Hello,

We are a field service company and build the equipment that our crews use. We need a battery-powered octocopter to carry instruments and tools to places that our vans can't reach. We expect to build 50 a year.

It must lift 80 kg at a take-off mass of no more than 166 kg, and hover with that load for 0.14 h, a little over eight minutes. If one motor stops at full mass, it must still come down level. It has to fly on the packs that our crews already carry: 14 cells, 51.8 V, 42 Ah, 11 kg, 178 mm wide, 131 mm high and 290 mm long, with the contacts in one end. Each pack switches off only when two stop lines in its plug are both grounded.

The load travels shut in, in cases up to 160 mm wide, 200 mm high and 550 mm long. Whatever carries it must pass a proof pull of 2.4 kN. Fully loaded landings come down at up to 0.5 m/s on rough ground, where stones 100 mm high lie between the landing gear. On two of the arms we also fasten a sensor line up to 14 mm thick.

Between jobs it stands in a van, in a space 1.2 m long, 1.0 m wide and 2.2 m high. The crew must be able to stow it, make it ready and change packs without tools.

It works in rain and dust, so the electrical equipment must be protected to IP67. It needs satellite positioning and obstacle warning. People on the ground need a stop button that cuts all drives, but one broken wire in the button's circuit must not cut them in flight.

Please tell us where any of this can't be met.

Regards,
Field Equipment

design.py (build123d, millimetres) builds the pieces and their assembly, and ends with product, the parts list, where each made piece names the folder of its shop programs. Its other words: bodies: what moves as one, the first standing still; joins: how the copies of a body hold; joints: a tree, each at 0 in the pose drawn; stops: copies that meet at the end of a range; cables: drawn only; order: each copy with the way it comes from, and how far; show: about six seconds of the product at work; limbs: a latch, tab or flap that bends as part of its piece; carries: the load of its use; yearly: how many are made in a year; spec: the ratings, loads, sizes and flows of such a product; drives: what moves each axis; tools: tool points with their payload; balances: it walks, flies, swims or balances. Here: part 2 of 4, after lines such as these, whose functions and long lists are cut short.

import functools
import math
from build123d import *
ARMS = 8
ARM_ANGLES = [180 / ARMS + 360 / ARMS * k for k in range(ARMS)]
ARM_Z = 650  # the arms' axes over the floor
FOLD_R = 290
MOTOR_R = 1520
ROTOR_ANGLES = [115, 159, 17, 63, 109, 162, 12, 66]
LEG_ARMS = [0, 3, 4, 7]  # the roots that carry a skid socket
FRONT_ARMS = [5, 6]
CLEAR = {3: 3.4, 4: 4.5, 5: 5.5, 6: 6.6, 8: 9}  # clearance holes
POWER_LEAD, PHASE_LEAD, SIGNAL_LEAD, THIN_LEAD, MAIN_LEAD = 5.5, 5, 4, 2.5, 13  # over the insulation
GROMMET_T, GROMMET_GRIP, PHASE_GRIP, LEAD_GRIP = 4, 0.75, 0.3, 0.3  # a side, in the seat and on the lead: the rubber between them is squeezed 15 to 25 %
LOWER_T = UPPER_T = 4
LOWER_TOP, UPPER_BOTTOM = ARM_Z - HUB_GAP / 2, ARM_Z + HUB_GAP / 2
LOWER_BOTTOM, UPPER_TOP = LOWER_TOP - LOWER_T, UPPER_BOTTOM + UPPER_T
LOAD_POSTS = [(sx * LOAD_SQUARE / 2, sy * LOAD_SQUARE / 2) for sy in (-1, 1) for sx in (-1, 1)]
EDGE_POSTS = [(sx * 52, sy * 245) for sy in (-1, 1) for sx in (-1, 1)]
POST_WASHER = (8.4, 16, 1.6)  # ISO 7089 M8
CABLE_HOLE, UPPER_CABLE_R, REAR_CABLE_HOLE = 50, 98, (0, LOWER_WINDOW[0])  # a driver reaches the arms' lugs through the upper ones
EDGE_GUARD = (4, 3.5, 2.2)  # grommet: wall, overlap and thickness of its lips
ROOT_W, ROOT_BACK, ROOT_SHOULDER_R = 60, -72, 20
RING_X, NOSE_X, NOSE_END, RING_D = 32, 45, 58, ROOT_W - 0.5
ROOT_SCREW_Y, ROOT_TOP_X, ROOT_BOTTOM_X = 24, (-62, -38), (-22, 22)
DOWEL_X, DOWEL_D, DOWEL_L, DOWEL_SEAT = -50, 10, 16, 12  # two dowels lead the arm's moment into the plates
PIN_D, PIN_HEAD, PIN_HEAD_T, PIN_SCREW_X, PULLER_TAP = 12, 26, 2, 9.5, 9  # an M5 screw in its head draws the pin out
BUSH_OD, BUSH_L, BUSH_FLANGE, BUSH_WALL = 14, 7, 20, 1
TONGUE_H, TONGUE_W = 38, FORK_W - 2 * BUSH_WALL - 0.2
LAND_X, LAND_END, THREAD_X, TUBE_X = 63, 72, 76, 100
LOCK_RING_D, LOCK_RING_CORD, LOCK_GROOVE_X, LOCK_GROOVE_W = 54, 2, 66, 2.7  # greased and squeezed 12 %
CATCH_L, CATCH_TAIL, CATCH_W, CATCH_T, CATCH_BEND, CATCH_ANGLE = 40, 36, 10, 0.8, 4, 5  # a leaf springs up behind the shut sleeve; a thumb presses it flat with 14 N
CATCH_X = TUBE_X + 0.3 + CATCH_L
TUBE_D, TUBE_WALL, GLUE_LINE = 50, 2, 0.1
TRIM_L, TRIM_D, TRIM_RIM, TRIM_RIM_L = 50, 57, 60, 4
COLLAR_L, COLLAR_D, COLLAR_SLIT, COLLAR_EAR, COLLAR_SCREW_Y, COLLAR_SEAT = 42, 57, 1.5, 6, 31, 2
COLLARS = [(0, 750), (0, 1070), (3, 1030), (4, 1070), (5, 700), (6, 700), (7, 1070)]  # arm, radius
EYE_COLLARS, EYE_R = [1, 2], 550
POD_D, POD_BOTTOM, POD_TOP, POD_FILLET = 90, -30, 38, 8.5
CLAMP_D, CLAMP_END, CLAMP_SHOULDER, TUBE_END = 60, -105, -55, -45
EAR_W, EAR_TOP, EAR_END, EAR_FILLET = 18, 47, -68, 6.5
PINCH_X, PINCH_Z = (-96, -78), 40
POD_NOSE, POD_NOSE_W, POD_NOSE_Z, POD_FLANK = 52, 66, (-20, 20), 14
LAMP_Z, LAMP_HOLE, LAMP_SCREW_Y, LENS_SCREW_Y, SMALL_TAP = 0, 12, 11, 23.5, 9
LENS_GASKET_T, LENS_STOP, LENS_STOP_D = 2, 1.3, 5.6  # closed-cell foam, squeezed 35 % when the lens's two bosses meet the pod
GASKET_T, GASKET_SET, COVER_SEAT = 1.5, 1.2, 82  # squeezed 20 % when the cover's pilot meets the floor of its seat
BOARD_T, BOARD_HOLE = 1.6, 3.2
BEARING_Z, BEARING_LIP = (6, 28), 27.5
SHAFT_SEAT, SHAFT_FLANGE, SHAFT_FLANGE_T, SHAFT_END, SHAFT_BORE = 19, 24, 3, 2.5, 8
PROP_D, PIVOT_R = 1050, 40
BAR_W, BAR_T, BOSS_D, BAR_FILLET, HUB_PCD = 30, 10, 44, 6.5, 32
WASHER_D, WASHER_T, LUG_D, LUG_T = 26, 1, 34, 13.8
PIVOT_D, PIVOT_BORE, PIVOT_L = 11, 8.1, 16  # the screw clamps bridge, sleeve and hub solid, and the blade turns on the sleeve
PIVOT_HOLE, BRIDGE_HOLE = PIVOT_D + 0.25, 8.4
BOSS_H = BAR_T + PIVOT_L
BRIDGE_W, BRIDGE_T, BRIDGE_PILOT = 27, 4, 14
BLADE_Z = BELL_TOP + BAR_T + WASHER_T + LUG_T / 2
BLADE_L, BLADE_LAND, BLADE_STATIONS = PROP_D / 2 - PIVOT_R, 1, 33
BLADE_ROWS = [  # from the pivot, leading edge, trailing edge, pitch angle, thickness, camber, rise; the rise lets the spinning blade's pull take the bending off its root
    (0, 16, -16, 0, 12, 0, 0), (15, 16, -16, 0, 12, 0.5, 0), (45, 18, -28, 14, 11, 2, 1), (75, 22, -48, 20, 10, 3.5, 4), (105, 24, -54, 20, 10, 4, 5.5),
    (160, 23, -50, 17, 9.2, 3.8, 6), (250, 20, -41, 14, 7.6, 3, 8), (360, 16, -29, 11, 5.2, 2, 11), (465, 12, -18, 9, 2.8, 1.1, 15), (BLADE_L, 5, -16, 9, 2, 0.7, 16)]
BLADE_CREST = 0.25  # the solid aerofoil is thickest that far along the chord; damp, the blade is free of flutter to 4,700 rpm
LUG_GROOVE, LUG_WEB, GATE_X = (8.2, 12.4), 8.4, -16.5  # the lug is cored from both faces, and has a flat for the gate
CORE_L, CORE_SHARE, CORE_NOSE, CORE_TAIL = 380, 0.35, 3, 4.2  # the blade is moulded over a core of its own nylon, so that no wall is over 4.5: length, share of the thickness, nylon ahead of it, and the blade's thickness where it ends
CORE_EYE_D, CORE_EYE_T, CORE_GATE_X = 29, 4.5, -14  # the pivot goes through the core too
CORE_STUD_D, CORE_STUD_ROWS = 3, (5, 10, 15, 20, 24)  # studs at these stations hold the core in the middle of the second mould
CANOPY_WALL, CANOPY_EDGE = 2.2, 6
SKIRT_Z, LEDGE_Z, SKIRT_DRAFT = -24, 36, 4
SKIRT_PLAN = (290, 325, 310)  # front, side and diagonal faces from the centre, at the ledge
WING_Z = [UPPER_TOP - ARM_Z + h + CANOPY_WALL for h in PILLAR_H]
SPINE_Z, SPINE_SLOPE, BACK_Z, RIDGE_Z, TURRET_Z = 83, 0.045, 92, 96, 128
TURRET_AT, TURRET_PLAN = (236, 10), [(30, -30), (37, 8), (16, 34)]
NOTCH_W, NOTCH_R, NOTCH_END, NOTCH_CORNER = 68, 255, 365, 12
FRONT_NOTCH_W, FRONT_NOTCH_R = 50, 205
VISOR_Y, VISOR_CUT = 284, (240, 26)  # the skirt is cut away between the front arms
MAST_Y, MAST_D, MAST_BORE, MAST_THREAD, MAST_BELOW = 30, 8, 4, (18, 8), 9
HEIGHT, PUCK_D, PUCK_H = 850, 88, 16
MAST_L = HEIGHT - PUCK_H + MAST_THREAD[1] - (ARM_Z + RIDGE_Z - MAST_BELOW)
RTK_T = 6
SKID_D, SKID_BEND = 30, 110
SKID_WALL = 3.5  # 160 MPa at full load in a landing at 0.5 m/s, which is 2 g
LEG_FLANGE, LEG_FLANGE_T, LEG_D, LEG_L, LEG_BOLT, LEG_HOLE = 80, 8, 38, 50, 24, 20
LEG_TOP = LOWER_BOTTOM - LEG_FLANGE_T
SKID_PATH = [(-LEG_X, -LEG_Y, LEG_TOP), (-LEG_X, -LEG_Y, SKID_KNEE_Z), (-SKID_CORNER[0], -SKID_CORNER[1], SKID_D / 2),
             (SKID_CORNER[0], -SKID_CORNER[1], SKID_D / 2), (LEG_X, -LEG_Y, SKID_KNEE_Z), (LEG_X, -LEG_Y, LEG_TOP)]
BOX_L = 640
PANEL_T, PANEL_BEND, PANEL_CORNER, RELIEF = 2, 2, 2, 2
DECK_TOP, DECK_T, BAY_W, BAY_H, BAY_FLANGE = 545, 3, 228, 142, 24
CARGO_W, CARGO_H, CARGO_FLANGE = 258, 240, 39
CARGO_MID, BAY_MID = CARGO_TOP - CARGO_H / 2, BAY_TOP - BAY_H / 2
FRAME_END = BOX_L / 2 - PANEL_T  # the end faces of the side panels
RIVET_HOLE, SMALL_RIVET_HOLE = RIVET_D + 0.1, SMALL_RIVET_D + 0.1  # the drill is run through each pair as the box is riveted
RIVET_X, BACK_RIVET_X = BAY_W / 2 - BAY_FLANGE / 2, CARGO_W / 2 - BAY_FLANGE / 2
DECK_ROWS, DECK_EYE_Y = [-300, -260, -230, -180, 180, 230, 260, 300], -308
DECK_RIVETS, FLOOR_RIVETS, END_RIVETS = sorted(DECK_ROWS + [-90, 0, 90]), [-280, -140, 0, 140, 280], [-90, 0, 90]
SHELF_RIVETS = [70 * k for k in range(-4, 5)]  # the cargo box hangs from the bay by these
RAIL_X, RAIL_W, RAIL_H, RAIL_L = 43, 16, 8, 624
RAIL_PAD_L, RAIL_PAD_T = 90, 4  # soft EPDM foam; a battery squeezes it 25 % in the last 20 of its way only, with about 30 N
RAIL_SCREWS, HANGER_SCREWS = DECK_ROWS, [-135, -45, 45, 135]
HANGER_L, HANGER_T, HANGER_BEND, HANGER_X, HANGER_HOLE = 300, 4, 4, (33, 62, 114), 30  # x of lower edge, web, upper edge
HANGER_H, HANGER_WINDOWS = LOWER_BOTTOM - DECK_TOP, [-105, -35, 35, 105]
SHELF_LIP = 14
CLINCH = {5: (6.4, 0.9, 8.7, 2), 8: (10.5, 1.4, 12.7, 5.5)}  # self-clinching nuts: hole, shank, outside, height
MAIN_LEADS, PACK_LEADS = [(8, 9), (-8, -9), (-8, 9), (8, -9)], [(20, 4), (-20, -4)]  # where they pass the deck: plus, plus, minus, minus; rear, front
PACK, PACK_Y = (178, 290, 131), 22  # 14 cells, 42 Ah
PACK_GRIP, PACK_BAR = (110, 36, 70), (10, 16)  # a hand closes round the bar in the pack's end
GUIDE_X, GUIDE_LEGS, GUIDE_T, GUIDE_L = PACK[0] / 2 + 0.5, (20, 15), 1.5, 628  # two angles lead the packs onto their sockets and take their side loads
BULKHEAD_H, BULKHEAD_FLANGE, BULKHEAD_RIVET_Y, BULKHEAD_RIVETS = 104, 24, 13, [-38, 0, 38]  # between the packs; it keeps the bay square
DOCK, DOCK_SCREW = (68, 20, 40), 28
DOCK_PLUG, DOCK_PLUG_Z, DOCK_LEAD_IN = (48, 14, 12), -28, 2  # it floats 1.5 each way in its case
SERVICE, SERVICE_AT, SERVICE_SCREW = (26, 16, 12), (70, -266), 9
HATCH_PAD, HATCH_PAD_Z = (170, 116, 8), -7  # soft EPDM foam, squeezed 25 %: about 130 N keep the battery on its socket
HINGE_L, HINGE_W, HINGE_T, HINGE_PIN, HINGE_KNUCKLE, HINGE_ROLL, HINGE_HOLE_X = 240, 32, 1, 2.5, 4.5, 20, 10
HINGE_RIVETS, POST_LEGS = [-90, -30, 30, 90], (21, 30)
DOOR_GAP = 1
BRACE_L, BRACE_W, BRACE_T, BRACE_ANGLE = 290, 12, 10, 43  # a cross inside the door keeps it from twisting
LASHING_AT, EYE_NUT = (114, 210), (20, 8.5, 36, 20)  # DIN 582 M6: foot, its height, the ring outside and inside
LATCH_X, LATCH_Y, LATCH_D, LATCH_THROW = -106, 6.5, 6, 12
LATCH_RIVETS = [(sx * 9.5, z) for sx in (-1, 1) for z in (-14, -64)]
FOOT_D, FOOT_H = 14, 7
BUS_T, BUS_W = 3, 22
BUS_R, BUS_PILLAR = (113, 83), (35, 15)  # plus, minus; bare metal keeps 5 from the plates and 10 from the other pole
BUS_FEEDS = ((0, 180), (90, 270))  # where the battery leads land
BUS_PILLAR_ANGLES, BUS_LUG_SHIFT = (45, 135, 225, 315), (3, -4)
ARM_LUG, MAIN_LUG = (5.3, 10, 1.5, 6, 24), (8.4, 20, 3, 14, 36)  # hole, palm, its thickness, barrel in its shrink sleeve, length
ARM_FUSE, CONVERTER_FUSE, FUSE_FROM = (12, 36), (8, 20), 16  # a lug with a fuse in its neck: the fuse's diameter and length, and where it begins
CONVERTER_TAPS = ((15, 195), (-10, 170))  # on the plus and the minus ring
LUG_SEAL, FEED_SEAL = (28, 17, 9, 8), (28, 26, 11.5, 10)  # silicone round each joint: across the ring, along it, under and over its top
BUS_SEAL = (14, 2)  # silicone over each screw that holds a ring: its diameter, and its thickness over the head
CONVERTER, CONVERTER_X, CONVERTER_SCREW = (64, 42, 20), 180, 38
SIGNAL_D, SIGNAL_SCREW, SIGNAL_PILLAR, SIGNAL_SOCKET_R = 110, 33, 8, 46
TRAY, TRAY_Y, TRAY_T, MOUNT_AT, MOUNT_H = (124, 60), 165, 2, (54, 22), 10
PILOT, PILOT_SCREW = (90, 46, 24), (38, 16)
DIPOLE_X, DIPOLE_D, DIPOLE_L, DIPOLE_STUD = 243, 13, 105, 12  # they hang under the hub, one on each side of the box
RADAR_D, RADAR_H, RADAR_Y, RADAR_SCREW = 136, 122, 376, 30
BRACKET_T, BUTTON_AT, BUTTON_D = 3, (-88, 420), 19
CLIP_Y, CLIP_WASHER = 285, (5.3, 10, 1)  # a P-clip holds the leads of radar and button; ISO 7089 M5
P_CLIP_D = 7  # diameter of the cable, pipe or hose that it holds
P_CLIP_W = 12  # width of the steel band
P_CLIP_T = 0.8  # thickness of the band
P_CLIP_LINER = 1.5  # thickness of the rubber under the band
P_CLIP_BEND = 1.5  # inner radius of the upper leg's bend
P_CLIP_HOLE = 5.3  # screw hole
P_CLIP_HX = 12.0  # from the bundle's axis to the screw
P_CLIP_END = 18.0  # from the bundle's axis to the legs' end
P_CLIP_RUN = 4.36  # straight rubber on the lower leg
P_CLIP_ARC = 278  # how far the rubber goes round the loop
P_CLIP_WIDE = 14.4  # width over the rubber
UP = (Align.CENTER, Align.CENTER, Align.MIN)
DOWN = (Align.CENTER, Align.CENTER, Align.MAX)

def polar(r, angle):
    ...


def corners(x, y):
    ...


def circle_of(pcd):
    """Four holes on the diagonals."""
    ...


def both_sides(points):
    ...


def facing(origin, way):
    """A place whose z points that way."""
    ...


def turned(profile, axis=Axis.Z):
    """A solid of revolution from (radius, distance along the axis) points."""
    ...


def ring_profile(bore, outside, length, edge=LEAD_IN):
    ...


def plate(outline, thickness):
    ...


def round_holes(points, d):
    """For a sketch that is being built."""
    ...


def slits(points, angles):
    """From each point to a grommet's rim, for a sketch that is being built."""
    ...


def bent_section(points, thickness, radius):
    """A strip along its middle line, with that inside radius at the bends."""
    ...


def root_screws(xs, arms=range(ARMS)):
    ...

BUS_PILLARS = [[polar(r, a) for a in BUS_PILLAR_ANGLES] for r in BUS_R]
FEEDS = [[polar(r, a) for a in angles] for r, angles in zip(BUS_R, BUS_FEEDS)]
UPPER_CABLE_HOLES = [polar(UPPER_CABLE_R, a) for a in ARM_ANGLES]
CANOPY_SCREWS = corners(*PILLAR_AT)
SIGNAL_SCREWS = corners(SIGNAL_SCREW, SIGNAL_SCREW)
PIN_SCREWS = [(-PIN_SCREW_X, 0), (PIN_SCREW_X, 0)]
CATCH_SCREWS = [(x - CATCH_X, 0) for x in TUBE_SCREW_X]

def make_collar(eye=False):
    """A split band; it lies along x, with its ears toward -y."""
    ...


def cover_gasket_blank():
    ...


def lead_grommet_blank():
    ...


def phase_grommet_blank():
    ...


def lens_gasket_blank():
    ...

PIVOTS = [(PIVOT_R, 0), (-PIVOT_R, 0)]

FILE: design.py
def bar_plan(width):
    with BuildSketch() as plan:
        SlotCenterToCenter(2 * PIVOT_R, width)
        Circle(BOSS_D / 2)
        fillet([v for v in plan.vertices() if abs(v.X) < BOSS_D / 2 and abs(abs(v.Y) - width / 2) < 1e-6], BAR_FILLET)
    return plan.sketch


def make_blade_hub():
    with BuildPart() as hub:
        extrude(bar_plan(BAR_W), amount=BAR_T)
        Cylinder(BOSS_D / 2, BOSS_H, align=UP)
        Cylinder(BRIDGE_PILOT / 2, BOSS_H + BRIDGE_T, align=UP)
        Cylinder(SHAFT_FLANGE / 2 + 0.03, SHAFT_FLANGE_T + 0.2, align=UP, mode=Mode.SUBTRACT)
        with Locations(*[(x, y, BOSS_H) for x, y in circle_of(HUB_PCD)]):
            CounterBoreHole(CLEAR[4] / 2, 8 / 2, BOSS_H - BAR_T, BOSS_H)
        with Locations(*PIVOTS):
            Hole(8 / 2)
    return hub.part


def bridge_blank():
    with BuildSketch() as blank:
        add(bar_plan(BRIDGE_W))
        add(round_holes([(0, 0)], BRIDGE_PILOT + 0.3) + round_holes(PIVOTS, BRIDGE_HOLE), mode=Mode.SUBTRACT)
    return blank.sketch


def make_pivot_sleeve():
    return turned(ring_profile(PIVOT_BORE, PIVOT_D, PIVOT_L, 0.2))


def blade_stations():
    """Rows at even steps, on curves through the given ones that never overshoot them."""
    rates = [[(v - u) / (b[0] - a[0]) for u, v in zip(a, b)] for a, b in zip(BLADE_ROWS, BLADE_ROWS[1:])]
    slopes = [rates[0], *([2 * p * q / (p + q) if p * q > 0 else 0 for p, q in zip(a, b)] for a, b in zip(rates, rates[1:])), rates[-1]]
    rows = []
    for i in range(BLADE_STATIONS):
        x = BLADE_L * i / (BLADE_STATIONS - 1)
        k = max(j for j in range(len(rates)) if BLADE_ROWS[j][0] <= x)
        h = BLADE_ROWS[k + 1][0] - BLADE_ROWS[k][0]
        t = (x - BLADE_ROWS[k][0]) / h
        rows.append([(1 + 2 * t) * (1 - t) ** 2 * a + t * (1 - t) ** 2 * h * p + t * t * (3 - 2 * t) * b + t * t * (t - 1) * h * q for a, b, p, q in zip(BLADE_ROWS[k], BLADE_ROWS[k + 1], slopes[k], slopes[k + 1])])
    return rows


def blade_point(row, s, side):
    """A point of the aerofoil, s along the chord from the leading edge; side 1 is the back, -1 the face, 0 the camber line."""
    x, lead, trail, pitch, thick, arch, rise = row
    y = lead + s * (trail - lead)
    camber = arch * 4 * s * (1 - s)
    fullness = math.sqrt(s / BLADE_CREST) * ((1 - s) / (1 - BLADE_CREST)) ** 1.5 if side else 0
    return Vector(x, y, rise + y * math.tan(math.radians(pitch)) + camber + side * (BLADE_LAND + (thick - BLADE_LAND) * fullness) / 2)


def blade_section(row):
    steps = [k / 8 for k in range(9)]
    back, face = ([blade_point(row, u * u, side) for u in steps] for side in (1, -1))
    return Wire([Edge.make_spline(back, parameters=steps), Edge.make_line(back[-1], face[-1]), Edge.make_spline(face[::-1], parameters=steps), Edge.make_line(face[0], back[0])])


def core_section(row):
    nose = CORE_NOSE / (row[1] - row[2])
    tail = max(k / 1000 for k in range(1000) if (blade_point(row, k / 1000, 1) - blade_point(row, k / 1000, -1)).Z > CORE_TAIL)
    steps = [k / 6 for k in range(7)]
    back, face = ([blade_point(row, nose + u * (tail - nose), side * CORE_SHARE) for u in steps] for side in (1, -1))
    return Wire([Edge.make_spline(back, parameters=steps), Edge.make_line(back[-1], face[-1]), Edge.make_spline(face[::-1], parameters=steps), Edge.make_line(face[0], back[0])])


@functools.cache
def whole_blade():
    with BuildPart() as blade:
        add(Solid.make_loft([blade_section(row) for row in blade_stations()]))
        add(turned([(0, -LUG_T / 2), (LUG_D / 2 - 0.2, -LUG_T / 2), (LUG_D / 2, 0), (LUG_D / 2 - 0.2, LUG_T / 2), (0, LUG_T / 2)]), rotation=(0, 0, 180))
        for z in (LUG_T / 2, -LUG_T / 2):
            floor = math.copysign(LUG_WEB / 2, z)
            add(turned([(LUG_GROOVE[0], z), (LUG_GROOVE[0] + 0.2, floor), (LUG_GROOVE[1] - 0.2, floor), (LUG_GROOVE[1], z)]), rotation=(0, 0, 180), mode=Mode.SUBTRACT)
        Hole(PIVOT_HOLE / 2)
        split(bisect_by=Plane.YZ.offset(GATE_X))
    return blade.part


@functools.cache
def core_room():
    """The core, with its studs standing out of the blade."""
    stations = blade_stations()
    with BuildPart() as core:
        add(Solid.make_loft([core_section(row) for row in stations if row[0] <= CORE_L]))
        add(turned([(0, -CORE_EYE_T / 2), (CORE_EYE_D / 2 - 0.1, -CORE_EYE_T / 2), (CORE_EYE_D / 2, 0), (CORE_EYE_D / 2 - 0.1, CORE_EYE_T / 2), (0, CORE_EYE_T / 2)]), rotation=(0, 0, 180))
        with Locations(*[blade_point(stations[k], BLADE_CREST, 0) for k in CORE_STUD_ROWS]):
            Cylinder(CORE_STUD_D / 2, LUG_T)
        split(bisect_by=Plane.YZ.offset(CORE_GATE_X))
    return core.part


@functools.cache
def make_blade_core_ccw():
    with BuildPart() as core:
        add(core_room())
        add(whole_blade(), mode=Mode.INTERSECT)
    return core.part


@functools.cache
def make_blade_ccw():
    with BuildPart() as blade:
        add(whole_blade())
        add(core_room(), mode=Mode.SUBTRACT)
    return blade.part


def other_hand(part):
    with BuildPart() as mirrored:
        add(part)
        mirror(about=Plane.XZ, mode=Mode.REPLACE)
    return mirrored.part


def make_blade_core_cw():
    return other_hand(make_blade_core_ccw())


def make_blade_cw():
    return other_hand(make_blade_ccw())


# ================================================================ canopy
def octagon(front, side, diagonal):
    a, b = diagonal * math.sqrt(2) - side, diagonal * math.sqrt(2) - front
    return both_sides([(b, -front), (side, -a), (side, a), (b, front)])


def facet_block(plan, top, bottom, draft, inset, slope=0):
    """A drafted block with rounded edges: that plan at the height top, where y = 0 if its roof slopes; inset gives the room inside it."""
    lean = math.radians(draft)
    with BuildPart() as block:
        with BuildSketch(Plane.XY.offset(bottom)):
            Polygon(*plan, align=None)
            offset(amount=(top - bottom) * math.tan(lean) - inset / math.cos(lean), kind=Kind.INTERSECTION)
        extrude(amount=top - bottom + 2, taper=draft)
        split(bisect_by=Plane((0, 0, top), z_dir=(0, -slope, 1)).offset(-inset), keep=Keep.BOTTOM)
        fillet([e for e in block.edges() if e.center().Z > bottom + 0.01], CANOPY_EDGE - inset)
    return block.part


@functools.cache
def canopy_body(inset, bottom):
    front, side, diagonal = SKIRT_PLAN
    sunk = WING_Z[0] - 6
    with BuildPart() as body:
        add(facet_block(octagon(front, side, diagonal), LEDGE_Z, bottom, SKIRT_DRAFT, inset))
        add(facet_block(octagon(front - 18, side - 18, diagonal - 18), WING_Z[0], LEDGE_Z - 5, 16, inset))  # brow
        add(facet_block(both_sides([(290, -12), (290, 96), (132, 254)]), WING_Z[1], sunk, 35, inset))  # rear wings
        add(facet_block(both_sides([(118, -248), (150, -216), (150, 20)]), SPINE_Z, sunk + 0.5, 35, inset, SPINE_SLOPE))  # spine
        add(facet_block(both_sides([(100, -146), (64, 6)]), SPINE_Z + 4, sunk + 1, 45, inset, SPINE_SLOPE))  # bonnet
        add(facet_block(both_sides([(146, 2), (146, 200), (116, 230)]), BACK_Z, sunk + 1.5, 36, inset))  # back
        add(facet_block(both_sides([(14, 12), (62, 44), (56, 216)]), RIDGE_Z, sunk + 12, 45, inset))  # ridge
        for s in (-1, 1):
            add(facet_block([(s * TURRET_AT[0] + x, TURRET_AT[1] + y) for x, y in both_sides(TURRET_PLAN)], TURRET_Z, sunk - 1, 7, inset))
    return body.part


def canopy_notch(front=False):
    """What is routed out for an arm that lies along +x."""
    edge = [(FRONT_NOTCH_R, FRONT_NOTCH_W / 2)] * front + [(NOTCH_R, NOTCH_W / 2), (NOTCH_END, NOTCH_W / 2)]
    with BuildSketch() as notch:
        Polygon(*[(r, -v) for r, v in edge], *edge[::-1], align=None)
        fillet([v for v in notch.vertices() if not edge[0][0] + 1 < v.X < NOTCH_END - 1], NOTCH_CORNER)
    return notch.sketch


def visor_cut():
    with BuildSketch() as cut:
        with Locations((0, -VISOR_Y)):
            RectangleRounded(*VISOR_CUT, NOTCH_CORNER, align=(Align.CENTER, Align.MAX))
    return cut.sketch


TURRETS = [(s * TURRET_AT[0], TURRET_AT[1]) for s in (-1, 1)]


def make_canopy():
    with BuildPart() as canopy:
        add(canopy_body(0, SKIRT_Z))
        add(canopy_body(CANOPY_WALL, SKIRT_Z - 20), mode=Mode.SUBTRACT)
        with BuildSketch():
            for k, angle in enumerate(ARM_ANGLES):
                add(canopy_notch(k in FRONT_ARMS), rotation=angle)
            add(visor_cut())
        extrude(amount=TURRET_Z, both=True, mode=Mode.SUBTRACT)
        with Locations(*CANOPY_SCREWS):
            Hole(CLEAR[5] / 2)
        with Locations(*TURRETS, (0, MAST_Y)):
            Hole(CLEAR[8] / 2)
    return canopy.part


def make_mast():
    return turned(ring_profile(MAST_BORE, MAST_D, MAST_L, 0.4))


# ================================================================ skids
LEG_BOLT_WAYS = [(*polar(1, ARM_ANGLES[k]), 0) for k in (4, 7)]  # of the skid at -y


def make_skid():
    with BuildPart() as skid:
        with BuildLine() as path:
            FilletPolyline(*SKID_PATH, radius=SKID_BEND)
        with BuildSketch(Plane(SKID_PATH[0])):
            Circle(SKID_D / 2)
            Circle(SKID_D / 2 - SKID_WALL, mode=Mode.SUBTRACT)
        sweep(path=path.line)
        with Locations(*[facing((x, y, z - LEG_BOLT), way) for (x, y, z), way in zip((SKID_PATH[0], SKID_PATH[-1]), LEG_BOLT_WAYS)]):
            Cylinder(CLEAR[6] / 2, LEG_D, mode=Mode.SUBTRACT)
    return skid.part


LEG_BORE = SKID_D + 0.3
LEG_SCREWS = [(x, s * ROOT_SCREW_Y) for x in ROOT_BOTTOM_X for s in (-1, 1)]


def make_skid_socket():
    end = -LEG_FLANGE_T - LEG_L
    with BuildPart() as socket:
        add(turned([(LEG_HOLE / 2, 0), (LEG_FLANGE / 2, 0), (LEG_FLANGE / 2, 1 - LEG_FLANGE_T), (LEG_FLANGE / 2 - 1, -LEG_FLANGE_T), (LEG_D / 2 + 3, -LEG_FLANGE_T), (LEG_D / 2, -LEG_FLANGE_T - 3),
                    (LEG_D / 2, end + 1), (LEG_D / 2 - 1, end), (LEG_BORE / 2 + 1, end), (LEG_BORE / 2, end + 1), (LEG_BORE / 2, -LEG_FLANGE_T), (LEG_HOLE / 2, -LEG_FLANGE_T)]))
        with Locations(*LEG_SCREWS):
            Hole(CLEAR[6] / 2)
        with Locations(facing((0, 0, -LEG_FLANGE_T - LEG_BOLT), (1, 0, 0))):
            Hole(CLEAR[6] / 2)
    return socket.part


# ================================================================ battery bay and cargo box
def rows(x, ys):
    return [(s * x, y) for s in (-1, 1) for y in ys]


DOCK_SCREWS = corners(DOCK_SCREW, PACK_Y - DOCK[1] / 2)
SERVICE_SCREWS = [(SERVICE_AT[0] + s * SERVICE_SCREW, SERVICE_AT[1]) for s in (-1, 1)]
LASHINGS = corners(*LASHING_AT)


def panel_blank(width, length, *holes, shift=0):
    """A flat panel; holes are (points, diameter)."""
    with BuildSketch() as blank:
        with Locations((0, shift)):
            RectangleRounded(width, length, PANEL_CORNER)
        for points, d in holes:
            add(round_holes(points, d), mode=Mode.SUBTRACT)
    return blank.sketch


def deck_blank():
    return panel_blank(BAY_W, BOX_L, (rows(RIVET_X, DECK_RIVETS), RIVET_HOLE), (rows(RAIL_X, RAIL_SCREWS + HANGER_SCREWS) + [(0, DECK_EYE_Y)], CLEAR[5]),
                       (DOCK_SCREWS, CLEAR[4]), (SERVICE_SCREWS, CLEAR[3]), ([(0, 0)], CABLE_HOLE))


def deck_grommet_blank():
    with BuildSketch() as blank:
        Circle(CABLE_HOLE / 2 + GROMMET_GRIP)
        add(round_holes(MAIN_LEADS, MAIN_LEAD - 2 * LEAD_GRIP) + round_holes(PACK_LEADS, SIGNAL_LEAD - 2 * LEAD_GRIP), mode=Mode.SUBTRACT)
        add(slits(MAIN_LEADS + PACK_LEADS, [math.degrees(math.atan2(y, x)) for x, y in MAIN_LEADS + PACK_LEADS]), mode=Mode.SUBTRACT)
    return blank.sketch


def shelf_blank():
    return panel_blank(CARGO_W, BOX_L + SHELF_LIP, (rows(RIVET_X, SHELF_RIVETS), RIVET_HOLE), ([(LATCH_X, -BOX_L / 2 - LATCH_Y)], LATCH_D + 1.5), shift=-SHELF_LIP / 2)


def floor_blank():
    return panel_blank(CARGO_W, BOX_L, (rows(RIVET_X, FLOOR_RIVETS), RIVET_HOLE), (LASHINGS, CLEAR[6]))


def back_blank():
    return panel_blank(CARGO_W, CARGO_H - 0.5, (rows(BACK_RIVET_X, END_RIVETS), RIVET_HOLE))


def hatch_blank():
    return panel_blank(BAY_W, BAY_H - 1, (rows(RIVET_X, [0]), CLEAR[6]))


def hatch_pad_blank():
    return panel_blank(*HATCH_PAD[:2])


DOOR_LATCH_RIVETS = [(LATCH_X + x, CARGO_H / 2 + z) for x, z in LATCH_RIVETS]
DOOR_HINGE_RIVETS = [(CARGO_W / 2 - HINGE_HOLE_X, z) for z in HINGE_RIVETS]


def rail_pad_blank():
    return panel_blank(RAIL_W, RAIL_PAD_L)


def door_blank():
    return panel_blank(CARGO_W - 2 * DOOR_GAP, CARGO_H - 2 * DOOR_GAP, (DOOR_LATCH_RIVETS + DOOR_HINGE_RIVETS, SMALL_RIVET_HOLE))


def door_brace_blank():
    with BuildSketch() as blank:
        for s in (-1, 1):
            SlotCenterToCenter(BRACE_L, BRACE_W, rotation=s * BRACE_ANGLE)
        fillet(blank.vertices().sort_by_distance((0, 0, 0))[:4], BRACE_W)
    return blank.sketch


BEND_OUT = PANEL_BEND + PANEL_T
POST_RIVET_Y = -BOX_L / 2 + POST_LEGS[1] - 11


def side_panel(height, flange, ends, rivets, end_holes, end_d, web_holes=(), floor=0):
    """A pan that lies with its outer face on z = 0, its length along x and its flanges up; ends: those of -x and +x that have a flange; floor: the side that carries the lashing eyes."""
    mid = PANEL_T / 2
    left, right = (s * (FRAME_END - (BEND_OUT + RELIEF) * (s in ends)) for s in (-1, 1))
    with BuildPart() as pan:
        with BuildSketch(Plane.YZ.offset(left)):
            add(bent_section([(mid - height / 2, flange), (mid - height / 2, mid), (height / 2 - mid, mid), (height / 2 - mid, flange)], PANEL_T, PANEL_BEND))
        extrude(amount=right - left)
        for s in ends:
            with BuildSketch(Plane.XZ):
                add(bent_section([(s * (FRAME_END - 20), mid), (s * (FRAME_END - mid), mid), (s * (FRAME_END - mid), BAY_FLANGE)], PANEL_T, PANEL_BEND))
            extrude(amount=height / 2 - BEND_OUT - RELIEF, both=True)
        for side, xs in rivets.items():
            with Locations(*[facing((x, side * height / 2, flange - BAY_FLANGE / 2), (0, side, 0)) for x in xs]):
                Hole(RIVET_HOLE / 2, PANEL_T)
        with Locations(*[facing((s * FRAME_END, y, BAY_FLANGE / 2), (s, 0, 0)) for s in ends for y in end_holes]):
            Hole(end_d / 2, PANEL_T)
        if web_holes:
            with Locations(*web_holes):
                Hole(RIVET_HOLE / 2)
        if floor:
            with Locations(*[facing((s * LASHING_AT[1], floor * height / 2, CARGO_W / 2 - LASHING_AT[0]), (0, floor, 0)) for s in (-1, 1)]):
                Hole(CLEAR[6] / 2, PANEL_T)
    return pan.part


BAY_SIDE = dict(height=BAY_H, flange=BAY_FLANGE, ends=(-1, 1), rivets={1: DECK_RIVETS, -1: SHELF_RIVETS}, end_holes=[0], end_d=CLINCH[5][0], web_holes=[(BULKHEAD_RIVET_Y, z) for z in BULKHEAD_RIVETS])
CARGO_SIDE = dict(height=CARGO_H, flange=CARGO_FLANGE, ends=(1,), rivets={1: SHELF_RIVETS, -1: FLOOR_RIVETS}, end_holes=END_RIVETS, end_d=RIVET_HOLE, floor=-1)
HINGE_SIDE = dict(CARGO_SIDE, rivets={1: FLOOR_RIVETS, -1: SHELF_RIVETS}, web_holes=[(POST_RIVET_Y, z) for z in END_RIVETS], floor=1)
BULKHEAD_X = BAY_W / 2 - 1.5 * PANEL_T  # the middle of its flanges


def make_bulkhead():
    """A Z that stands along z."""
    with BuildPart() as bulkhead:
        extrude(bent_section([(-BULKHEAD_X, BULKHEAD_FLANGE), (-BULKHEAD_X, 0), (BULKHEAD_X, 0), (BULKHEAD_X, -BULKHEAD_FLANGE)], PANEL_T, PANEL_BEND), amount=BULKHEAD_H / 2, both=True)
        with Locations(*[facing((s * BULKHEAD_X, -s * BULKHEAD_RIVET_Y, z), (s, 0, 0)) for s in (-1, 1) for z in BULKHEAD_RIVETS]):
            Hole(RIVET_HOLE / 2)
    return bulkhead.part


def make_pack_guide():
    """An angle along y, with its heel at the origin."""
    with BuildPart() as guide:
        with BuildSketch(Plane.XZ):
            Rectangle(GUIDE_LEGS[0], GUIDE_T, align=Align.MIN)
            Rectangle(GUIDE_T, GUIDE_LEGS[1], align=Align.MIN)
        extrude(amount=GUIDE_L / 2, both=True)
        with Locations(*[(RIVET_X - GUIDE_X, y) for y in SHELF_RIVETS]):
            Hole(RIVET_HOLE / 2)
    return guide.part


def make_hinge_post():
    """An angle along z: one leg lies on the box's side at x = 0, the other stands out level with the door at y = 0."""
    mid = PANEL_T / 2
    with BuildPart() as post:
        extrude(bent_section([(POST_LEGS[0], mid), (mid, mid), (mid, POST_LEGS[1])], PANEL_T, PANEL_BEND), amount=HINGE_L / 2, both=True)
        with Locations(*[facing((HINGE_HOLE_X, 0, z), (0, -1, 0)) for z in HINGE_RIVETS]):
            Hole(SMALL_RIVET_HOLE / 2, PANEL_T)
        with Locations(*[facing((0, POST_RIVET_Y + BOX_L / 2, z), (-1, 0, 0)) for z in END_RIVETS]):
            Hole(RIVET_HOLE / 2, PANEL_T)
    return post.part

def make_hanger():
    inner, web, outer = HANGER_X
    mid = HANGER_T / 2
    with BuildPart() as hanger:
        with BuildSketch(Plane.XZ):
            add(bent_section([(inner, mid), (web, mid), (web, HANGER_H - mid), (outer, HANGER_H - mid)], HANGER_T, HANGER_BEND))
        extrude(amount=HANGER_L / 2, both=True)
        with Locations(*[(RAIL_X, y) for y in HANGER_SCREWS]):
            Hole(CLEAR[5] / 2)
        with Locations(*[p for p in LOAD_POSTS if p[0] > 0]):
            Hole(CLEAR[8] / 2)
        with Locations(*[p for p in BUS_PILLARS[0] if p[0] > 0]):  # room for the insulators' studs
            Hole(CLEAR[5] / 2)
        with Locations(*[facing((web, y, HANGER_H / 2), (1, 0, 0)) for y in HANGER_WINDOWS]):
            Hole(HANGER_HOLE / 2)
    return hanger.part


def make_rail():
    """The nut bar of the hanger's screws; its pad holds the batteries down at their sockets."""
    with BuildPart() as rail:
        Box(RAIL_W, RAIL_L, RAIL_H, align=DOWN)
        with Locations(*[(0, y) for y in RAIL_SCREWS + HANGER_SCREWS]):
            Hole(5 / 2)
    return rail.part


def make_battery():
    """Its contacts lie at y = 0, and its grip at the far end."""
    with BuildPart() as pack:
        Box(*PACK, align=(Align.CENTER, Align.MIN, Align.MIN))
        fillet(pack.edges().filter_by(Axis.Y), 6)
        chamfer(pack.faces().sort_by(Axis.Y)[0].edges(), 3)
        with BuildSketch(Plane.XZ), Locations((0, BAY_H + DOCK_PLUG_Z)):
            Rectangle(DOCK_PLUG[0] + 0.2, DOCK_PLUG[2] + 0.2)
        extrude(amount=-DOCK_PLUG[1] - 0.2, mode=Mode.SUBTRACT)
        chamfer(pack.faces().sort_by(Axis.Y)[0].inner_wires()[0].edges(), DOCK_LEAD_IN)
        with BuildSketch(Plane.XZ.offset(-PACK[1])), Locations((0, PACK[2] / 2)):
            RectangleRounded(PACK_GRIP[0], PACK_GRIP[2], 12)
        extrude(amount=PACK_GRIP[1], mode=Mode.SUBTRACT)
        with BuildSketch(Plane.YZ), Locations((PACK[1] - PACK_BAR[0] / 2, PACK[2] / 2)):
            RectangleRounded(*PACK_BAR, 4)
        extrude(amount=PACK_GRIP[0] / 2, both=True)
    return pack.part


def make_battery_socket():
    with BuildPart() as dock:
        Box(*DOCK, align=(Align.CENTER, Align.MAX, Align.MAX))
        with Locations((0, 0, DOCK_PLUG_Z)):
            Box(*DOCK_PLUG, align=(Align.CENTER, Align.MIN, Align.CENTER))
        chamfer(dock.faces().sort_by(Axis.Y)[-1].edges(), DOCK_LEAD_IN)
        with Locations(*[(s * DOCK_SCREW, -DOCK[1] / 2) for s in (-1, 1)]):
            Hole(4 / 2, 12)
    return dock.part


def hinge_leaf(side, first):
    with BuildPart() as leaf:
        with Locations((side * HINGE_W / 4, 0, HINGE_T / 2)):
            Box(HINGE_W / 2, HINGE_L, HINGE_T)
        with Locations(Location((0, 0, HINGE_KNUCKLE / 2), (90, 0, 0))):
            Cylinder(HINGE_KNUCKLE / 2, HINGE_L)
        with Locations(*[(side * 0.15, -HINGE_L / 2 + (k + 0.5) * HINGE_ROLL, HINGE_KNUCKLE / 2) for k in range(first, HINGE_L // HINGE_ROLL, 2)]):
            Box(HINGE_KNUCKLE + 0.3, HINGE_ROLL + 0.2, HINGE_KNUCKLE + 0.1, mode=Mode.SUBTRACT)
        with Locations(*[(side * HINGE_HOLE_X, y) for y in HINGE_RIVETS]):
            Hole(SMALL_RIVET_HOLE / 2)
        with Locations(Location((0, 0, HINGE_KNUCKLE / 2), (90, 0, 0))):
            Cylinder(HINGE_PIN / 2 + 0.03 * (side < 0), HINGE_L, mode=Mode.ADD if side > 0 else Mode.SUBTRACT)
    return leaf.part


def make_latch_body():
    """A sprung bolt's case; it lies on z = 0 and hangs from y = 0."""
    with BuildPart() as body:
        with Locations((0, -39)):
            Box(27, 70, 1, align=UP)
            Box(11, 70, LATCH_Y, align=UP)
        with Locations(Location((0, -39, LATCH_Y), (90, 0, 0))):
            Cylinder(5.5, 70)
            Cylinder(LATCH_D / 2 + 0.05, 70, mode=Mode.SUBTRACT)
            Cylinder(4.55, 8 + LATCH_THROW, mode=Mode.SUBTRACT)
        with Locations(*LATCH_RIVETS):
            Hole(SMALL_RIVET_HOLE / 2)
    return body.part


def make_latch_bolt():
    r, collar = LATCH_D / 2, -39 + LATCH_THROW / 2
    with BuildPart() as bolt:
        with Locations(Location((0, 0, LATCH_Y), (-90, 0, 0))):
            add(turned([(0, 8), (r - 1, 8), (r, 7), (r, collar + 4), (4.5, collar + 4), (4.5, collar - 4), (r, collar - 4), (r, -78), (6, -80), (6, -86), (0, -86)]))
    return bolt.part


# ================================================================ electrics
def bus_lugs(pole):
    """The angles of the arms' leads, then of the converters'."""
    return [a + BUS_LUG_SHIFT[pole] for a in ARM_ANGLES] + list(CONVERTER_TAPS[pole])


def bus_blank(pole):
    r = BUS_R[pole]
    with BuildSketch() as blank:
        Circle(r + BUS_W / 2)
        Circle(r - BUS_W / 2, mode=Mode.SUBTRACT)
        add(round_holes(BUS_PILLARS[pole], CLEAR[4]), mode=Mode.SUBTRACT)
    return blank.sketch


def make_bus_ring(pole):
    with BuildPart() as ring:
        extrude(bus_blank(pole), amount=BUS_T)
        with Locations(*[polar(BUS_R[pole], a) for a in bus_lugs(pole)]):
            Hole(CLINCH[5][0] / 2)
        with Locations(*FEEDS[pole]):
            Hole(CLINCH[8][0] / 2)
    return ring.part


def make_lug(hole, palm, thickness, barrel, length):
    """A tubular cable lug; the wire leaves along +x."""
    with BuildPart() as lug:
        with BuildSketch():
            Circle(palm / 2)
            Rectangle(palm, 0.8 * barrel, align=(Align.MIN, Align.CENTER))
            Circle(hole / 2, mode=Mode.SUBTRACT)
        extrude(amount=thickness)
        with BuildSketch(Plane.YZ.offset(0.8 * palm)):
            with Locations((0, barrel / 2 + 0.2)):
                Circle(barrel / 2)
        extrude(amount=length - 0.8 * palm)
    return lug.part


def fuse_end(length):
    return FUSE_FROM + length + 12


def make_fuse(d, length):
    """A cable limiter: it is bolted on and crimped like a lug."""
    with BuildPart() as fuse:
        add(make_lug(*ARM_LUG[:4], fuse_end(length)))
        with BuildSketch(Plane.YZ.offset(FUSE_FROM)):
            with Locations((0, ARM_LUG[3] / 2 + 0.2)):
                Circle(d / 2)
        extrude(amount=length)
    return fuse.part


def make_joint_seal(pole, feed=False):
    """The origin lies on the ring's top under the screw, with +x outward; a battery lead leaves inward."""
    (across, along, under, over), lug, d, length = (FEED_SEAL, MAIN_LUG, 8, 12) if feed else (LUG_SEAL, ARM_LUG, 5, 8)
    with BuildPart() as seal:
        with Locations((0, 0, -under)):
            Box(across, along, under + over, align=UP)
        fillet(seal.edges(), 2)
        with BuildSketch(), Locations((-BUS_R[pole], 0)):
            Circle(BUS_R[pole] + BUS_W / 2)
            Circle(BUS_R[pole] - BUS_W / 2, mode=Mode.SUBTRACT)
        extrude(amount=-BUS_T, mode=Mode.SUBTRACT)
        add(make_lug(*lug), rotation=(0, 0, 180 * feed), mode=Mode.SUBTRACT)
        head, high, _ = BUTTON_HEADS[d]
        nut, tip = -BUS_T - CLINCH[d][3], lug[2] - length
        add(turned([(0, tip), (d / 2, tip), (d / 2, nut), (CLINCH[d][2] / 2, nut), (CLINCH[d][2] / 2, 0), (head / 2, 0), (head / 2, lug[2] + high), (0, lug[2] + high)]), mode=Mode.SUBTRACT)
    return seal.part


def make_bus_seal():
    """The origin lies on the ring's top under the screw's head."""
    (d, over), (head, high, _) = BUS_SEAL, BUTTON_HEADS[4]
    return turned([(head / 2, 0), (d / 2, 0), (d / 2, high), (d / 2 - 2, high + over), (0, high + over), (0, high), (head / 2, high)])


def make_signal_board():
    with BuildPart() as board:
        with BuildSketch():
            RegularPolygon(SIGNAL_D / 2, ARMS, major_radius=False)
            add(round_holes(SIGNAL_SCREWS, BOARD_HOLE), mode=Mode.SUBTRACT)
        extrude(amount=BOARD_T)
    return board.part


def tray_blank():
    return panel_blank(*TRAY, (corners(*MOUNT_AT), CLEAR[4]), (corners(*PILOT_SCREW), CLEAR[3]))


RADAR_SCREWS = [(x, RADAR_Y + y) for x, y in corners(RADAR_SCREW, RADAR_SCREW)]


def bracket_blank():
    (x, y), rear = BUTTON_AT, EDGE_POSTS[-1]
    with BuildSketch() as blank:
        Polygon((-rear[0] - 14, rear[1] - 22), (rear[0] + 14, rear[1] - 22), (rear[0] + 14, y + 20), (x - 20, y + 20), (x - 20, y - 20), (-rear[0] - 14, y - 50), align=None)
        fillet(blank.vertices(), 10)
        add(round_holes(EDGE_POSTS[2:], CLEAR[8]) + round_holes(RADAR_SCREWS, CLEAR[4]) + round_holes([BUTTON_AT], BUTTON_D + 0.2) + round_holes([(0, RADAR_Y)], 40), mode=Mode.SUBTRACT)
        add(round_holes([(-P_CLIP_HX, CLIP_Y)], CLEAR[5]), mode=Mode.SUBTRACT)
    return blank.sketch


def cased_unit(size, holes, d, depth):
    """A potted or cased unit with tapped holes in its underside."""
    with BuildPart() as unit:
        Box(*size, align=UP)
        fillet(unit.edges().filter_by(Axis.Z), 4)
        chamfer(unit.edges().group_by(Axis.Z)[-1], 1)
        with Locations(*[facing((x, y, 0), (0, 0, -1)) for x, y in holes]):
            Hole(d / 2, depth)
    return unit.part


def make_converter():
    length, width, height = CONVERTER
    with BuildPart() as unit:
        Box(*CONVERTER, align=UP)
        with Locations((0, 0, height)), GridLocations(0, 7, 1, 5):
            Box(length, 3.5, 8, mode=Mode.SUBTRACT)
        Box(2 * CONVERTER_SCREW + 12, width / 2, 2, align=UP)
        with Locations((-CONVERTER_SCREW, 0), (CONVERTER_SCREW, 0)):
            Hole(CLEAR[4] / 2)
    return unit.part


def make_radar():
    r = RADAR_D / 2
    with BuildPart() as radar:
        add(turned([(0, 0), (r + 2, 0), (r + 2, RADAR_H - 50), (r - 3, RADAR_H - 22), (r - 3, RADAR_H - 16), (r, RADAR_H - 16), (r, RADAR_H - 3), (r - 4, RADAR_H), (0, RADAR_H)]))
        with Locations(*[facing((x, y, 0), (0, 0, -1)) for x, y in corners(RADAR_SCREW, RADAR_SCREW)]):
            Hole(4 / 2, 10)
    return radar.part


def make_puck():
    with BuildPart() as puck:
        Cylinder(PUCK_D / 2, PUCK_H, align=UP)
        fillet(puck.edges().filter_by(GeomType.CIRCLE), 5)
        Cylinder(MAST_D / 2, MAST_THREAD[1], align=UP, mode=Mode.SUBTRACT)
    return puck.part


def make_rtk_antenna():
    with BuildPart() as antenna:
        with BuildSketch() as plan:
            Polygon(*both_sides(TURRET_PLAN), align=None)
            fillet(plan.vertices(), 5)
        extrude(amount=RTK_T, taper=15)
        Cylinder(8 / 2, 10, align=DOWN)
    return antenna.part


def make_dipole():
    """It hangs from z = 0 by an M8 stud."""
    r = DIPOLE_D / 2
    return turned([(0, -DIPOLE_L), (r - 3, -DIPOLE_L), (r - 2, 2 - DIPOLE_L), (r, -20), (r, 0), (8 / 2, 0), (8 / 2, DIPOLE_STUD), (0, DIPOLE_STUD)])


def make_button_body():
    """A 19 mm latching push button."""
    r = BUTTON_D / 2
    return turned([(0, -30), (r - 1, -30), (r - 1, -16), (r, -16), (r, 0), (11, 0), (11, 1.2), (10.2, 2), (7.35, 2), (7.35, -3), (0, -3)])


def make_button_cap():
    return turned([(0, -0.5), (7.25, -0.5), (7.25, 2.3), (0, 2.3)])


def make_rubber_mount():
    """Rubber between two plates, each with an M4 stud."""
    return turned([(0, -10), (2, -10), (2, 0), (5, 0), (5, MOUNT_H), (2, MOUNT_H), (2, MOUNT_H + 10), (0, MOUNT_H + 10)])


def make_edge_grommet(hole):
    """An open grommet in a hub plate that stands on z = 0."""
    wall, overlap, lip = EDGE_GUARD
    bore, r, rim = hole / 2 - wall, hole / 2, hole / 2 + overlap
    return turned([(bore, -lip), (rim - 1, -lip), (rim, 0), (r, 0), (r, LOWER_T), (rim, LOWER_T), (rim - 1, LOWER_T + lip), (bore, LOWER_T + lip)])


CLIP_R, CLIP_LEGS = P_CLIP_D / 2 + P_CLIP_LINER + P_CLIP_T, 2 * P_CLIP_T + 0.2


def make_p_clip_band():
    r, b = P_CLIP_D / 2 + P_CLIP_LINER + P_CLIP_T / 2, P_CLIP_BEND + P_CLIP_T / 2  # to the middle of the band: the loop, the upper leg's bend
    zl, zu = r + P_CLIP_T / 2, 1.5 * P_CLIP_T + 0.2
    fall = math.asin((zl - zu - b) / (r + b))
    xb = (r + b) * math.cos(fall)
    deg = math.degrees(fall)
    with BuildPart() as band:
        with BuildLine(Plane.XZ) as path:
            Line((P_CLIP_END, P_CLIP_T / 2), (0, P_CLIP_T / 2))
            CenterArc((0, zl), r, -90, -270 - deg)
            CenterArc((xb, zu + b), b, 180 - deg, 90 + deg)
            Line((xb, zu), (P_CLIP_END, zu))
        with BuildSketch(Plane(origin=(P_CLIP_END, 0, P_CLIP_T / 2), x_dir=(0, 1, 0), z_dir=(-1, 0, 0))):
            Rectangle(P_CLIP_W, P_CLIP_T)
        sweep(path=path.line)
        with Locations((P_CLIP_HX, 0)):
            Cylinder(P_CLIP_HOLE / 2, 10, mode=Mode.SUBTRACT)
        fillet(band.edges().filter_by(Axis.Z).group_by(Axis.X)[-1], 0.4 * P_CLIP_W)  # the legs' rounded ends
    return band.part


def make_p_clip_liner():
    r = P_CLIP_D / 2 + P_CLIP_LINER  # the band's inside
    zl = r + P_CLIP_T
    with BuildPart() as liner:
        with BuildSketch(Plane.YZ) as channel:  # a channel that grips the band's edges
            with Locations((0, (P_CLIP_T + P_CLIP_LINER - 0.8) / 2)):
                Rectangle(P_CLIP_WIDE, P_CLIP_T + P_CLIP_LINER + 0.8)
            with Locations((0, P_CLIP_T / 2)):
                Rectangle(P_CLIP_W + 0.1, P_CLIP_T + 0.1, mode=Mode.SUBTRACT)
            with Locations((0, -0.5)):
                Rectangle(P_CLIP_W - 4, 1.2, mode=Mode.SUBTRACT)
        extrude(amount=P_CLIP_RUN)
        revolve(channel.sketch, axis=Axis((0, 0, zl), (0, 1, 0)), revolution_arc=P_CLIP_ARC)
        split(bisect_by=Plane.XY)  # the screw presses the lips flat on the face below
    return liner.part


# ================================================================ standard parts
CAP_HEADS = {3: (5.5, 2.5), 4: (7, 3), 5: (8.5, 4), 6: (10, 5), 8: (13, 6)}  # ISO 4762: head, key
BUTTON_HEADS = {3: (5.7, 1.65, 2), 4: (7.6, 2.2, 2.5), 5: (9.5, 2.75, 3), 6: (10.5, 3.3, 4), 8: (14, 4.4, 5)}  # ISO 7380: head, height, key
LOCK_NUTS = {4: (7, 3.2, 5), 5: (8, 4.7, 6.2), 6: (10, 5.2, 7), 8: (13, 6.8, 9.2)}  # ISO 10511: flats, hexagon's height, height


def socket_screw(d, length, head, key):
    tip = min(0.12 * d, 0.6)
    with BuildPart() as screw:
        add(turned([(0, -length), (d / 2 - tip, -length), (d / 2, tip - length), (d / 2, 0), *head, (0, head[-1][1])]))
        with BuildSketch(Plane.XY.offset(head[-1][1])):
            RegularPolygon(key / 2, 6, major_radius=False)
        extrude(amount=-0.55 * head[-1][1], mode=Mode.SUBTRACT)
    return screw.part


@functools.cache
def make_cap_screw(d, length):
    head, key = CAP_HEADS[d]
    return socket_screw(d, length, [(head / 2, 0), (head / 2, 0.9 * d), (head / 2 - 0.08 * d, d)], key)


@functools.cache
def make_button_screw(d, length):
    head, high, key = BUTTON_HEADS[d]
    return socket_screw(d, length, [(head / 2, 0), (head / 2, 0.15 * high), (0.45 * head, 0.4 * high), (0.35 * head, 0.75 * high), (0.62 * key, high)], key)


def make_tapping_screw():
    return turned([(0, -9.5), (0.6, -9.5), (1.45, -8), (1.45, 0), (2.8, 0), (2.8, 1.2), (1.6, 2.2), (0, 2.2)])


def make_thumb_screw():
    with BuildPart() as screw:
        add(turned([(0, -8), (2, -8), (2.5, -7.5), (2.5, 0), (9.5, 0), (10, 0.5), (10, 3.5), (9.5, 4), (0, 4)]))
        with Locations((0, 0, 2)), PolarLocations(10, 24):
            Box(0.8, 0.8, 4, rotation=(0, 0, 45), mode=Mode.SUBTRACT)
    return screw.part


def make_nut(d, flats, height, collar=0):
    with BuildPart() as nut:
        with BuildSketch():
            RegularPolygon(flats / 2, 6, major_radius=False)
        extrude(amount=height)
        if collar:
            Cylinder(0.46 * flats, collar, align=UP)
        Hole(d / 2)
    return nut.part


def make_pillar(d, flats, height, stud):
    """A hexagon spacer with a stud below and a tapped hole above."""
    with BuildPart() as pillar:
        with BuildSketch():
            RegularPolygon(flats / 2, 6, major_radius=False)
        extrude(amount=height)
        Cylinder(d / 2, stud, align=DOWN)
        with Locations((0, 0, height)):
            Cylinder(d / 2, 2 * d, align=DOWN, mode=Mode.SUBTRACT)
    return pillar.part


def make_washer(bore, outside, thickness):
    return turned([(bore / 2, 0), (outside / 2, 0), (outside / 2, thickness), (bore / 2, thickness)])


def make_rivet(d, grip):
    """A blind rivet as set, with its mandrel."""
    r, crown = d / 2, 0.35 * d
    return turned([(0, -grip - d), (0.54 * d, -grip - d), (0.72 * d, -grip - 0.4 * d), (0.72 * d, -grip), (r, -grip), (r, 0), (d, 0), (d, 0.3 * crown), (0.6 * d, 0.85 * crown), (0.3 * d, crown), (0.3 * d, 0.3 * crown), (0, 0.3 * crown)])


def make_clinch_nut(d):
    hole, shank, outside, height = CLINCH[d]
    return turned([(d / 2, -shank), (hole / 2, -shank), (hole / 2, 0), (outside / 2, 0), (outside / 2, height), (d / 2, height)])


def make_eye_nut():
    foot, height, outside, inside = EYE_NUT
    with BuildPart() as nut:
        add(turned([(0, 0), (foot / 2, 0), (foot / 2, height / 2), (foot / 2 - 3, height), (0, height)]))
        with Locations((0, 0, outside / 2 + 0.5)):
            Torus((outside + inside) / 4, (outside - inside) / 4, rotation=(0, 90, 0))
        Hole(6 / 2, height + 4)
    return nut.part


def make_bush():
    return turned([(PIN_D / 2, BUSH_WALL - BUSH_L), (BUSH_OD / 2, BUSH_WALL - BUSH_L), (BUSH_OD / 2, 0), (BUSH_FLANGE / 2, 0), (BUSH_FLANGE / 2, BUSH_WALL), (PIN_D / 2, BUSH_WALL)])


def make_o_ring(bore, cord):
    with BuildPart() as ring:
        Torus((bore + cord) / 2, cord / 2)
    return ring.part


def make_dowel():
    return turned([(0, 0), (DOWEL_D / 2 - 1, 0), (DOWEL_D / 2, 1), (DOWEL_D / 2, DOWEL_L - 1), (DOWEL_D / 2 - 1, DOWEL_L), (0, DOWEL_L)])


def make_foot():
    return turned([(0, 0), (FOOT_D / 2, 0), (FOOT_D / 2 - 1, -FOOT_H), (0, -FOOT_H)])


def make_deck():
    return plate(deck_blank(), DECK_T)


def make_shelf():
    return plate(shelf_blank(), PANEL_T)


def make_cargo_floor():
    return plate(floor_blank(), PANEL_T)


def make_cargo_back():
    return plate(back_blank(), PANEL_T)


def make_door():
    return plate(door_blank(), PANEL_T)


def make_door_brace():
    return plate(door_brace_blank(), BRACE_T)


def make_hatch():
    return plate(hatch_blank(), PANEL_T)


def make_hatch_pad():
    return plate(hatch_pad_blank(), HATCH_PAD[2])


def make_rail_pad():
    return plate(rail_pad_blank(), RAIL_PAD_T)


def make_bay_side():
    return side_panel(**BAY_SIDE)


def make_cargo_side():
    return side_panel(**CARGO_SIDE)


def make_hinge_side():
    return side_panel(**HINGE_SIDE)


def make_bridge():
    return plate(bridge_blank(), BRIDGE_T)


def make_cover_gasket():
    return plate(cover_gasket_blank(), GASKET_T)


def make_lens_gasket():
    return plate(lens_gasket_blank(), LENS_GASKET_T)


def make_lead_grommet():
    return plate(lead_grommet_blank(), GROMMET_T)


def make_deck_grommet():
    return plate(deck_grommet_blank(), GROMMET_T)


def make_phase_grommet():
    return plate(phase_grommet_blank(), GROMMET_T)


def make_tray():
    return plate(tray_blank(), TRAY_T)


def make_radar_bracket():
    return plate(bracket_blank(), BRACKET_T)


def make_eye_collar():
    return make_collar(eye=True)


def make_plus_ring():
    return make_bus_ring(0)


def make_minus_ring():
    return make_bus_ring(1)


# ================================================================ where the copies stand
OUT, IN, LEFT, RIGHT, ABOVE, BELOW = (1, 0, 0), (-1, 0, 0), (0, 1, 0), (0, -1, 0), (0, 0, 1), (0, 0, -1)
FOLDS = [Rot(0, 0, a) * Pos(FOLD_R, 0, ARM_Z) for a in ARM_ANGLES]
PODS = [Rot(0, 0, a) * Pos(MOTOR_R, 0, ARM_Z) for a in ARM_ANGLES]
MOTORS = [pod * Pos(0, 0, POD_TOP) for pod in PODS]
ROTORS = [motor * Rot(0, 0, stop - a) for motor, stop, a in zip(MOTORS, ROTOR_ANGLES, ARM_ANGLES)]
CLOCKWISE = [k % 2 == 0 for k in range(ARMS)]
ALONG = Rot(0, 90, 0)  # lays a turned piece along the arm
LAMP = Plane((POD_NOSE, 0, LAMP_Z), x_dir=LEFT, z_dir=OUT).location
FRONT = Plane((0, -BOX_L / 2, CARGO_MID), x_dir=(1, 0, 0), z_dir=(0, -1, 0)).location  # the door's outer face
HATCHES = [Rot(0, 0, a) * Plane((0, -FRAME_END, BAY_MID), x_dir=(1, 0, 0), z_dir=(0, -1, 0)).location for a in (0, 180)]
HINGE, LATCH = FRONT * Pos(CARGO_W / 2, 0, 0), FRONT * Pos(LATCH_X, CARGO_H / 2, 0)
BUS_Z = [LOWER_TOP + h for h in BUS_PILLAR]
PLUS_LUGS, MINUS_LUGS = ([Rot(0, 0, a) * Pos(BUS_R[pole], 0, BUS_Z[pole] + BUS_T) for a in bus_lugs(pole)] for pole in (0, 1))
MAIN_LUGS = [Rot(0, 0, a) * Pos(BUS_R[pole], 0, BUS_Z[pole] + BUS_T) * Rot(0, 0, 180) for pole in (0, 1) for a in BUS_FEEDS[pole]]
TRAY_Z, SIGNAL_Z, BRACKET_Z = UPPER_TOP + MOUNT_H, UPPER_TOP + SIGNAL_PILLAR, LOWER_BOTTOM - BRACKET_T
MAST_Z = ARM_Z + RIDGE_Z
PIN_PLACES = [Plane((0, s * ROOT_W / 2, 0), x_dir=OUT, z_dir=(0, s, 0)).location for s in (1, -1)]
CLIP = Plane((0, CLIP_Y, BRACKET_Z), x_dir=IN, z_dir=BELOW).location
CATCH = Plane((CATCH_X, TUBE_D / 2, 0), x_dir=OUT, z_dir=LEFT).location
ANTENNA_SEATS = [((0, MAST_Y), MAST_Z - CANOPY_WALL), *((turret, ARM_Z + TURRET_Z - CANOPY_WALL) for turret in TURRETS)]
BEARING_PLACES = [Pos(0, 0, z) for z in BEARING_Z]
COLLAR_PLACES = [Rot(0, 0, ARM_ANGLES[k]) * Pos(r, 0, ARM_Z) * Rot(0, 0, 180 * (k in (3, 4, 5))) for k, r in COLLARS]
EYE_PLACES = [Rot(0, 0, ARM_ANGLES[k]) * Pos(EYE_R, 0, ARM_Z) * Rot(0, 0, 180 * (k == 2)) for k in EYE_COLLARS]
BLADE_PLACES = [Rot(0, 0, a) * Pos(PIVOT_R, 0, BLADE_Z) for a in (0, 180)]


def each(frames, *within):
    return [frame * place for frame in frames for place in within or [Location()]]


def at(points, z, way=ABOVE):
    return [facing((x, y, z), way) for x, y in points]


POST_FEET = at(LOAD_POSTS, LOWER_BOTTOM - HANGER_T, BELOW) + at(EDGE_POSTS[:2], LOWER_BOTTOM, BELOW) + at(EDGE_POSTS[2:], BRACKET_Z, BELOW)
ANTENNA_FEET = [facing((x, y, z), BELOW) for (x, y), z in ANTENNA_SEATS]


def side_place(x, z):
    """A side panel whose outer face lies at x, with its flanges inward and its +x end at the rear."""
    return Plane((x, 0, z), x_dir=(0, 1, 0), z_dir=(-x, 0, 0)).location


places = {
    "Lower plate": [Pos(0, 0, LOWER_BOTTOM)],
    "Upper plate": [Pos(0, 0, UPPER_BOTTOM)],
    "Hub post": at(LOAD_POSTS + EDGE_POSTS, LOWER_TOP),
    "Post bolt": at(LOAD_POSTS + EDGE_POSTS, UPPER_TOP),
    "Post washer": POST_FEET,
    "Post nut": each(POST_FEET, Pos(0, 0, POST_WASHER[2])),
    "Centre grommet": [Pos(0, 0, LOWER_BOTTOM)],
    "Plate grommet": at(UPPER_CABLE_HOLES, UPPER_BOTTOM) + at([REAR_CABLE_HOLE], LOWER_BOTTOM),
    "Arm root": FOLDS,
    "Root dowel": each(FOLDS, *[facing((DOWEL_X, 0, s * (ROOT_W / 2 - DOWEL_SEAT)), (0, 0, s)) for s in (1, -1)]),
    "Root top screw": at(root_screws(ROOT_TOP_X), UPPER_TOP),
    "Root bottom screw": at(root_screws(ROOT_BOTTOM_X, [k for k in range(ARMS) if k not in LEG_ARMS]), LOWER_BOTTOM, BELOW),
    "Skid socket": each([FOLDS[k] for k in LEG_ARMS], Pos(0, 0, LOWER_BOTTOM - ARM_Z)),
    "Skid socket screw": at(root_screws(ROOT_BOTTOM_X, LEG_ARMS), LEG_TOP, BELOW),
    "Skid": [Location(), Rot(0, 0, 180)],
    "Skid bolt": each([FOLDS[k] for k in LEG_ARMS], facing((-LEG_D / 2, 0, LEG_TOP - LEG_BOLT - ARM_Z), IN)),
    "Skid nut": each([FOLDS[k] for k in LEG_ARMS], facing((LEG_D / 2, 0, LEG_TOP - LEG_BOLT - ARM_Z), OUT)),
    "Hinge pin": each(FOLDS, *PIN_PLACES),
    "Pin screw": each(each(FOLDS, *PIN_PLACES), *at(PIN_SCREWS, PIN_HEAD_T)),
    "Hinge bush": each(FOLDS, *[facing((0, s * TONGUE_W / 2, 0), (0, s, 0)) for s in (1, -1)]),
    "Arm socket": FOLDS,
    "Lock ring": each(FOLDS, Pos(LOCK_GROOVE_X + LOCK_GROOVE_W / 2, 0, 0) * ALONG),
    "Lock sleeve": each(FOLDS, Pos(NOSE_X, 0, 0) * ALONG),
    "Arm tube": each(FOLDS, Pos(TUBE_X, 0, 0) * ALONG),
    "Lock catch": each(FOLDS, CATCH),
    "Tube screw": each(each(FOLDS, CATCH), *at(CATCH_SCREWS, CATCH_T)),
    "Collar": COLLAR_PLACES,
    "Eye collar": EYE_PLACES,
    "Collar screw": each(COLLAR_PLACES + EYE_PLACES, Pos(0, -COLLAR_SCREW_Y, COLLAR_SLIT / 2 + COLLAR_SEAT)),
    "Orange sleeve": each(PODS, Pos(CLAMP_END - TRIM_L, 0, 0) * ALONG),
    "Pod housing": PODS,
    "Pinch screw": each(PODS, *[facing((x, EAR_W / 2, PINCH_Z), LEFT) for x in PINCH_X]),
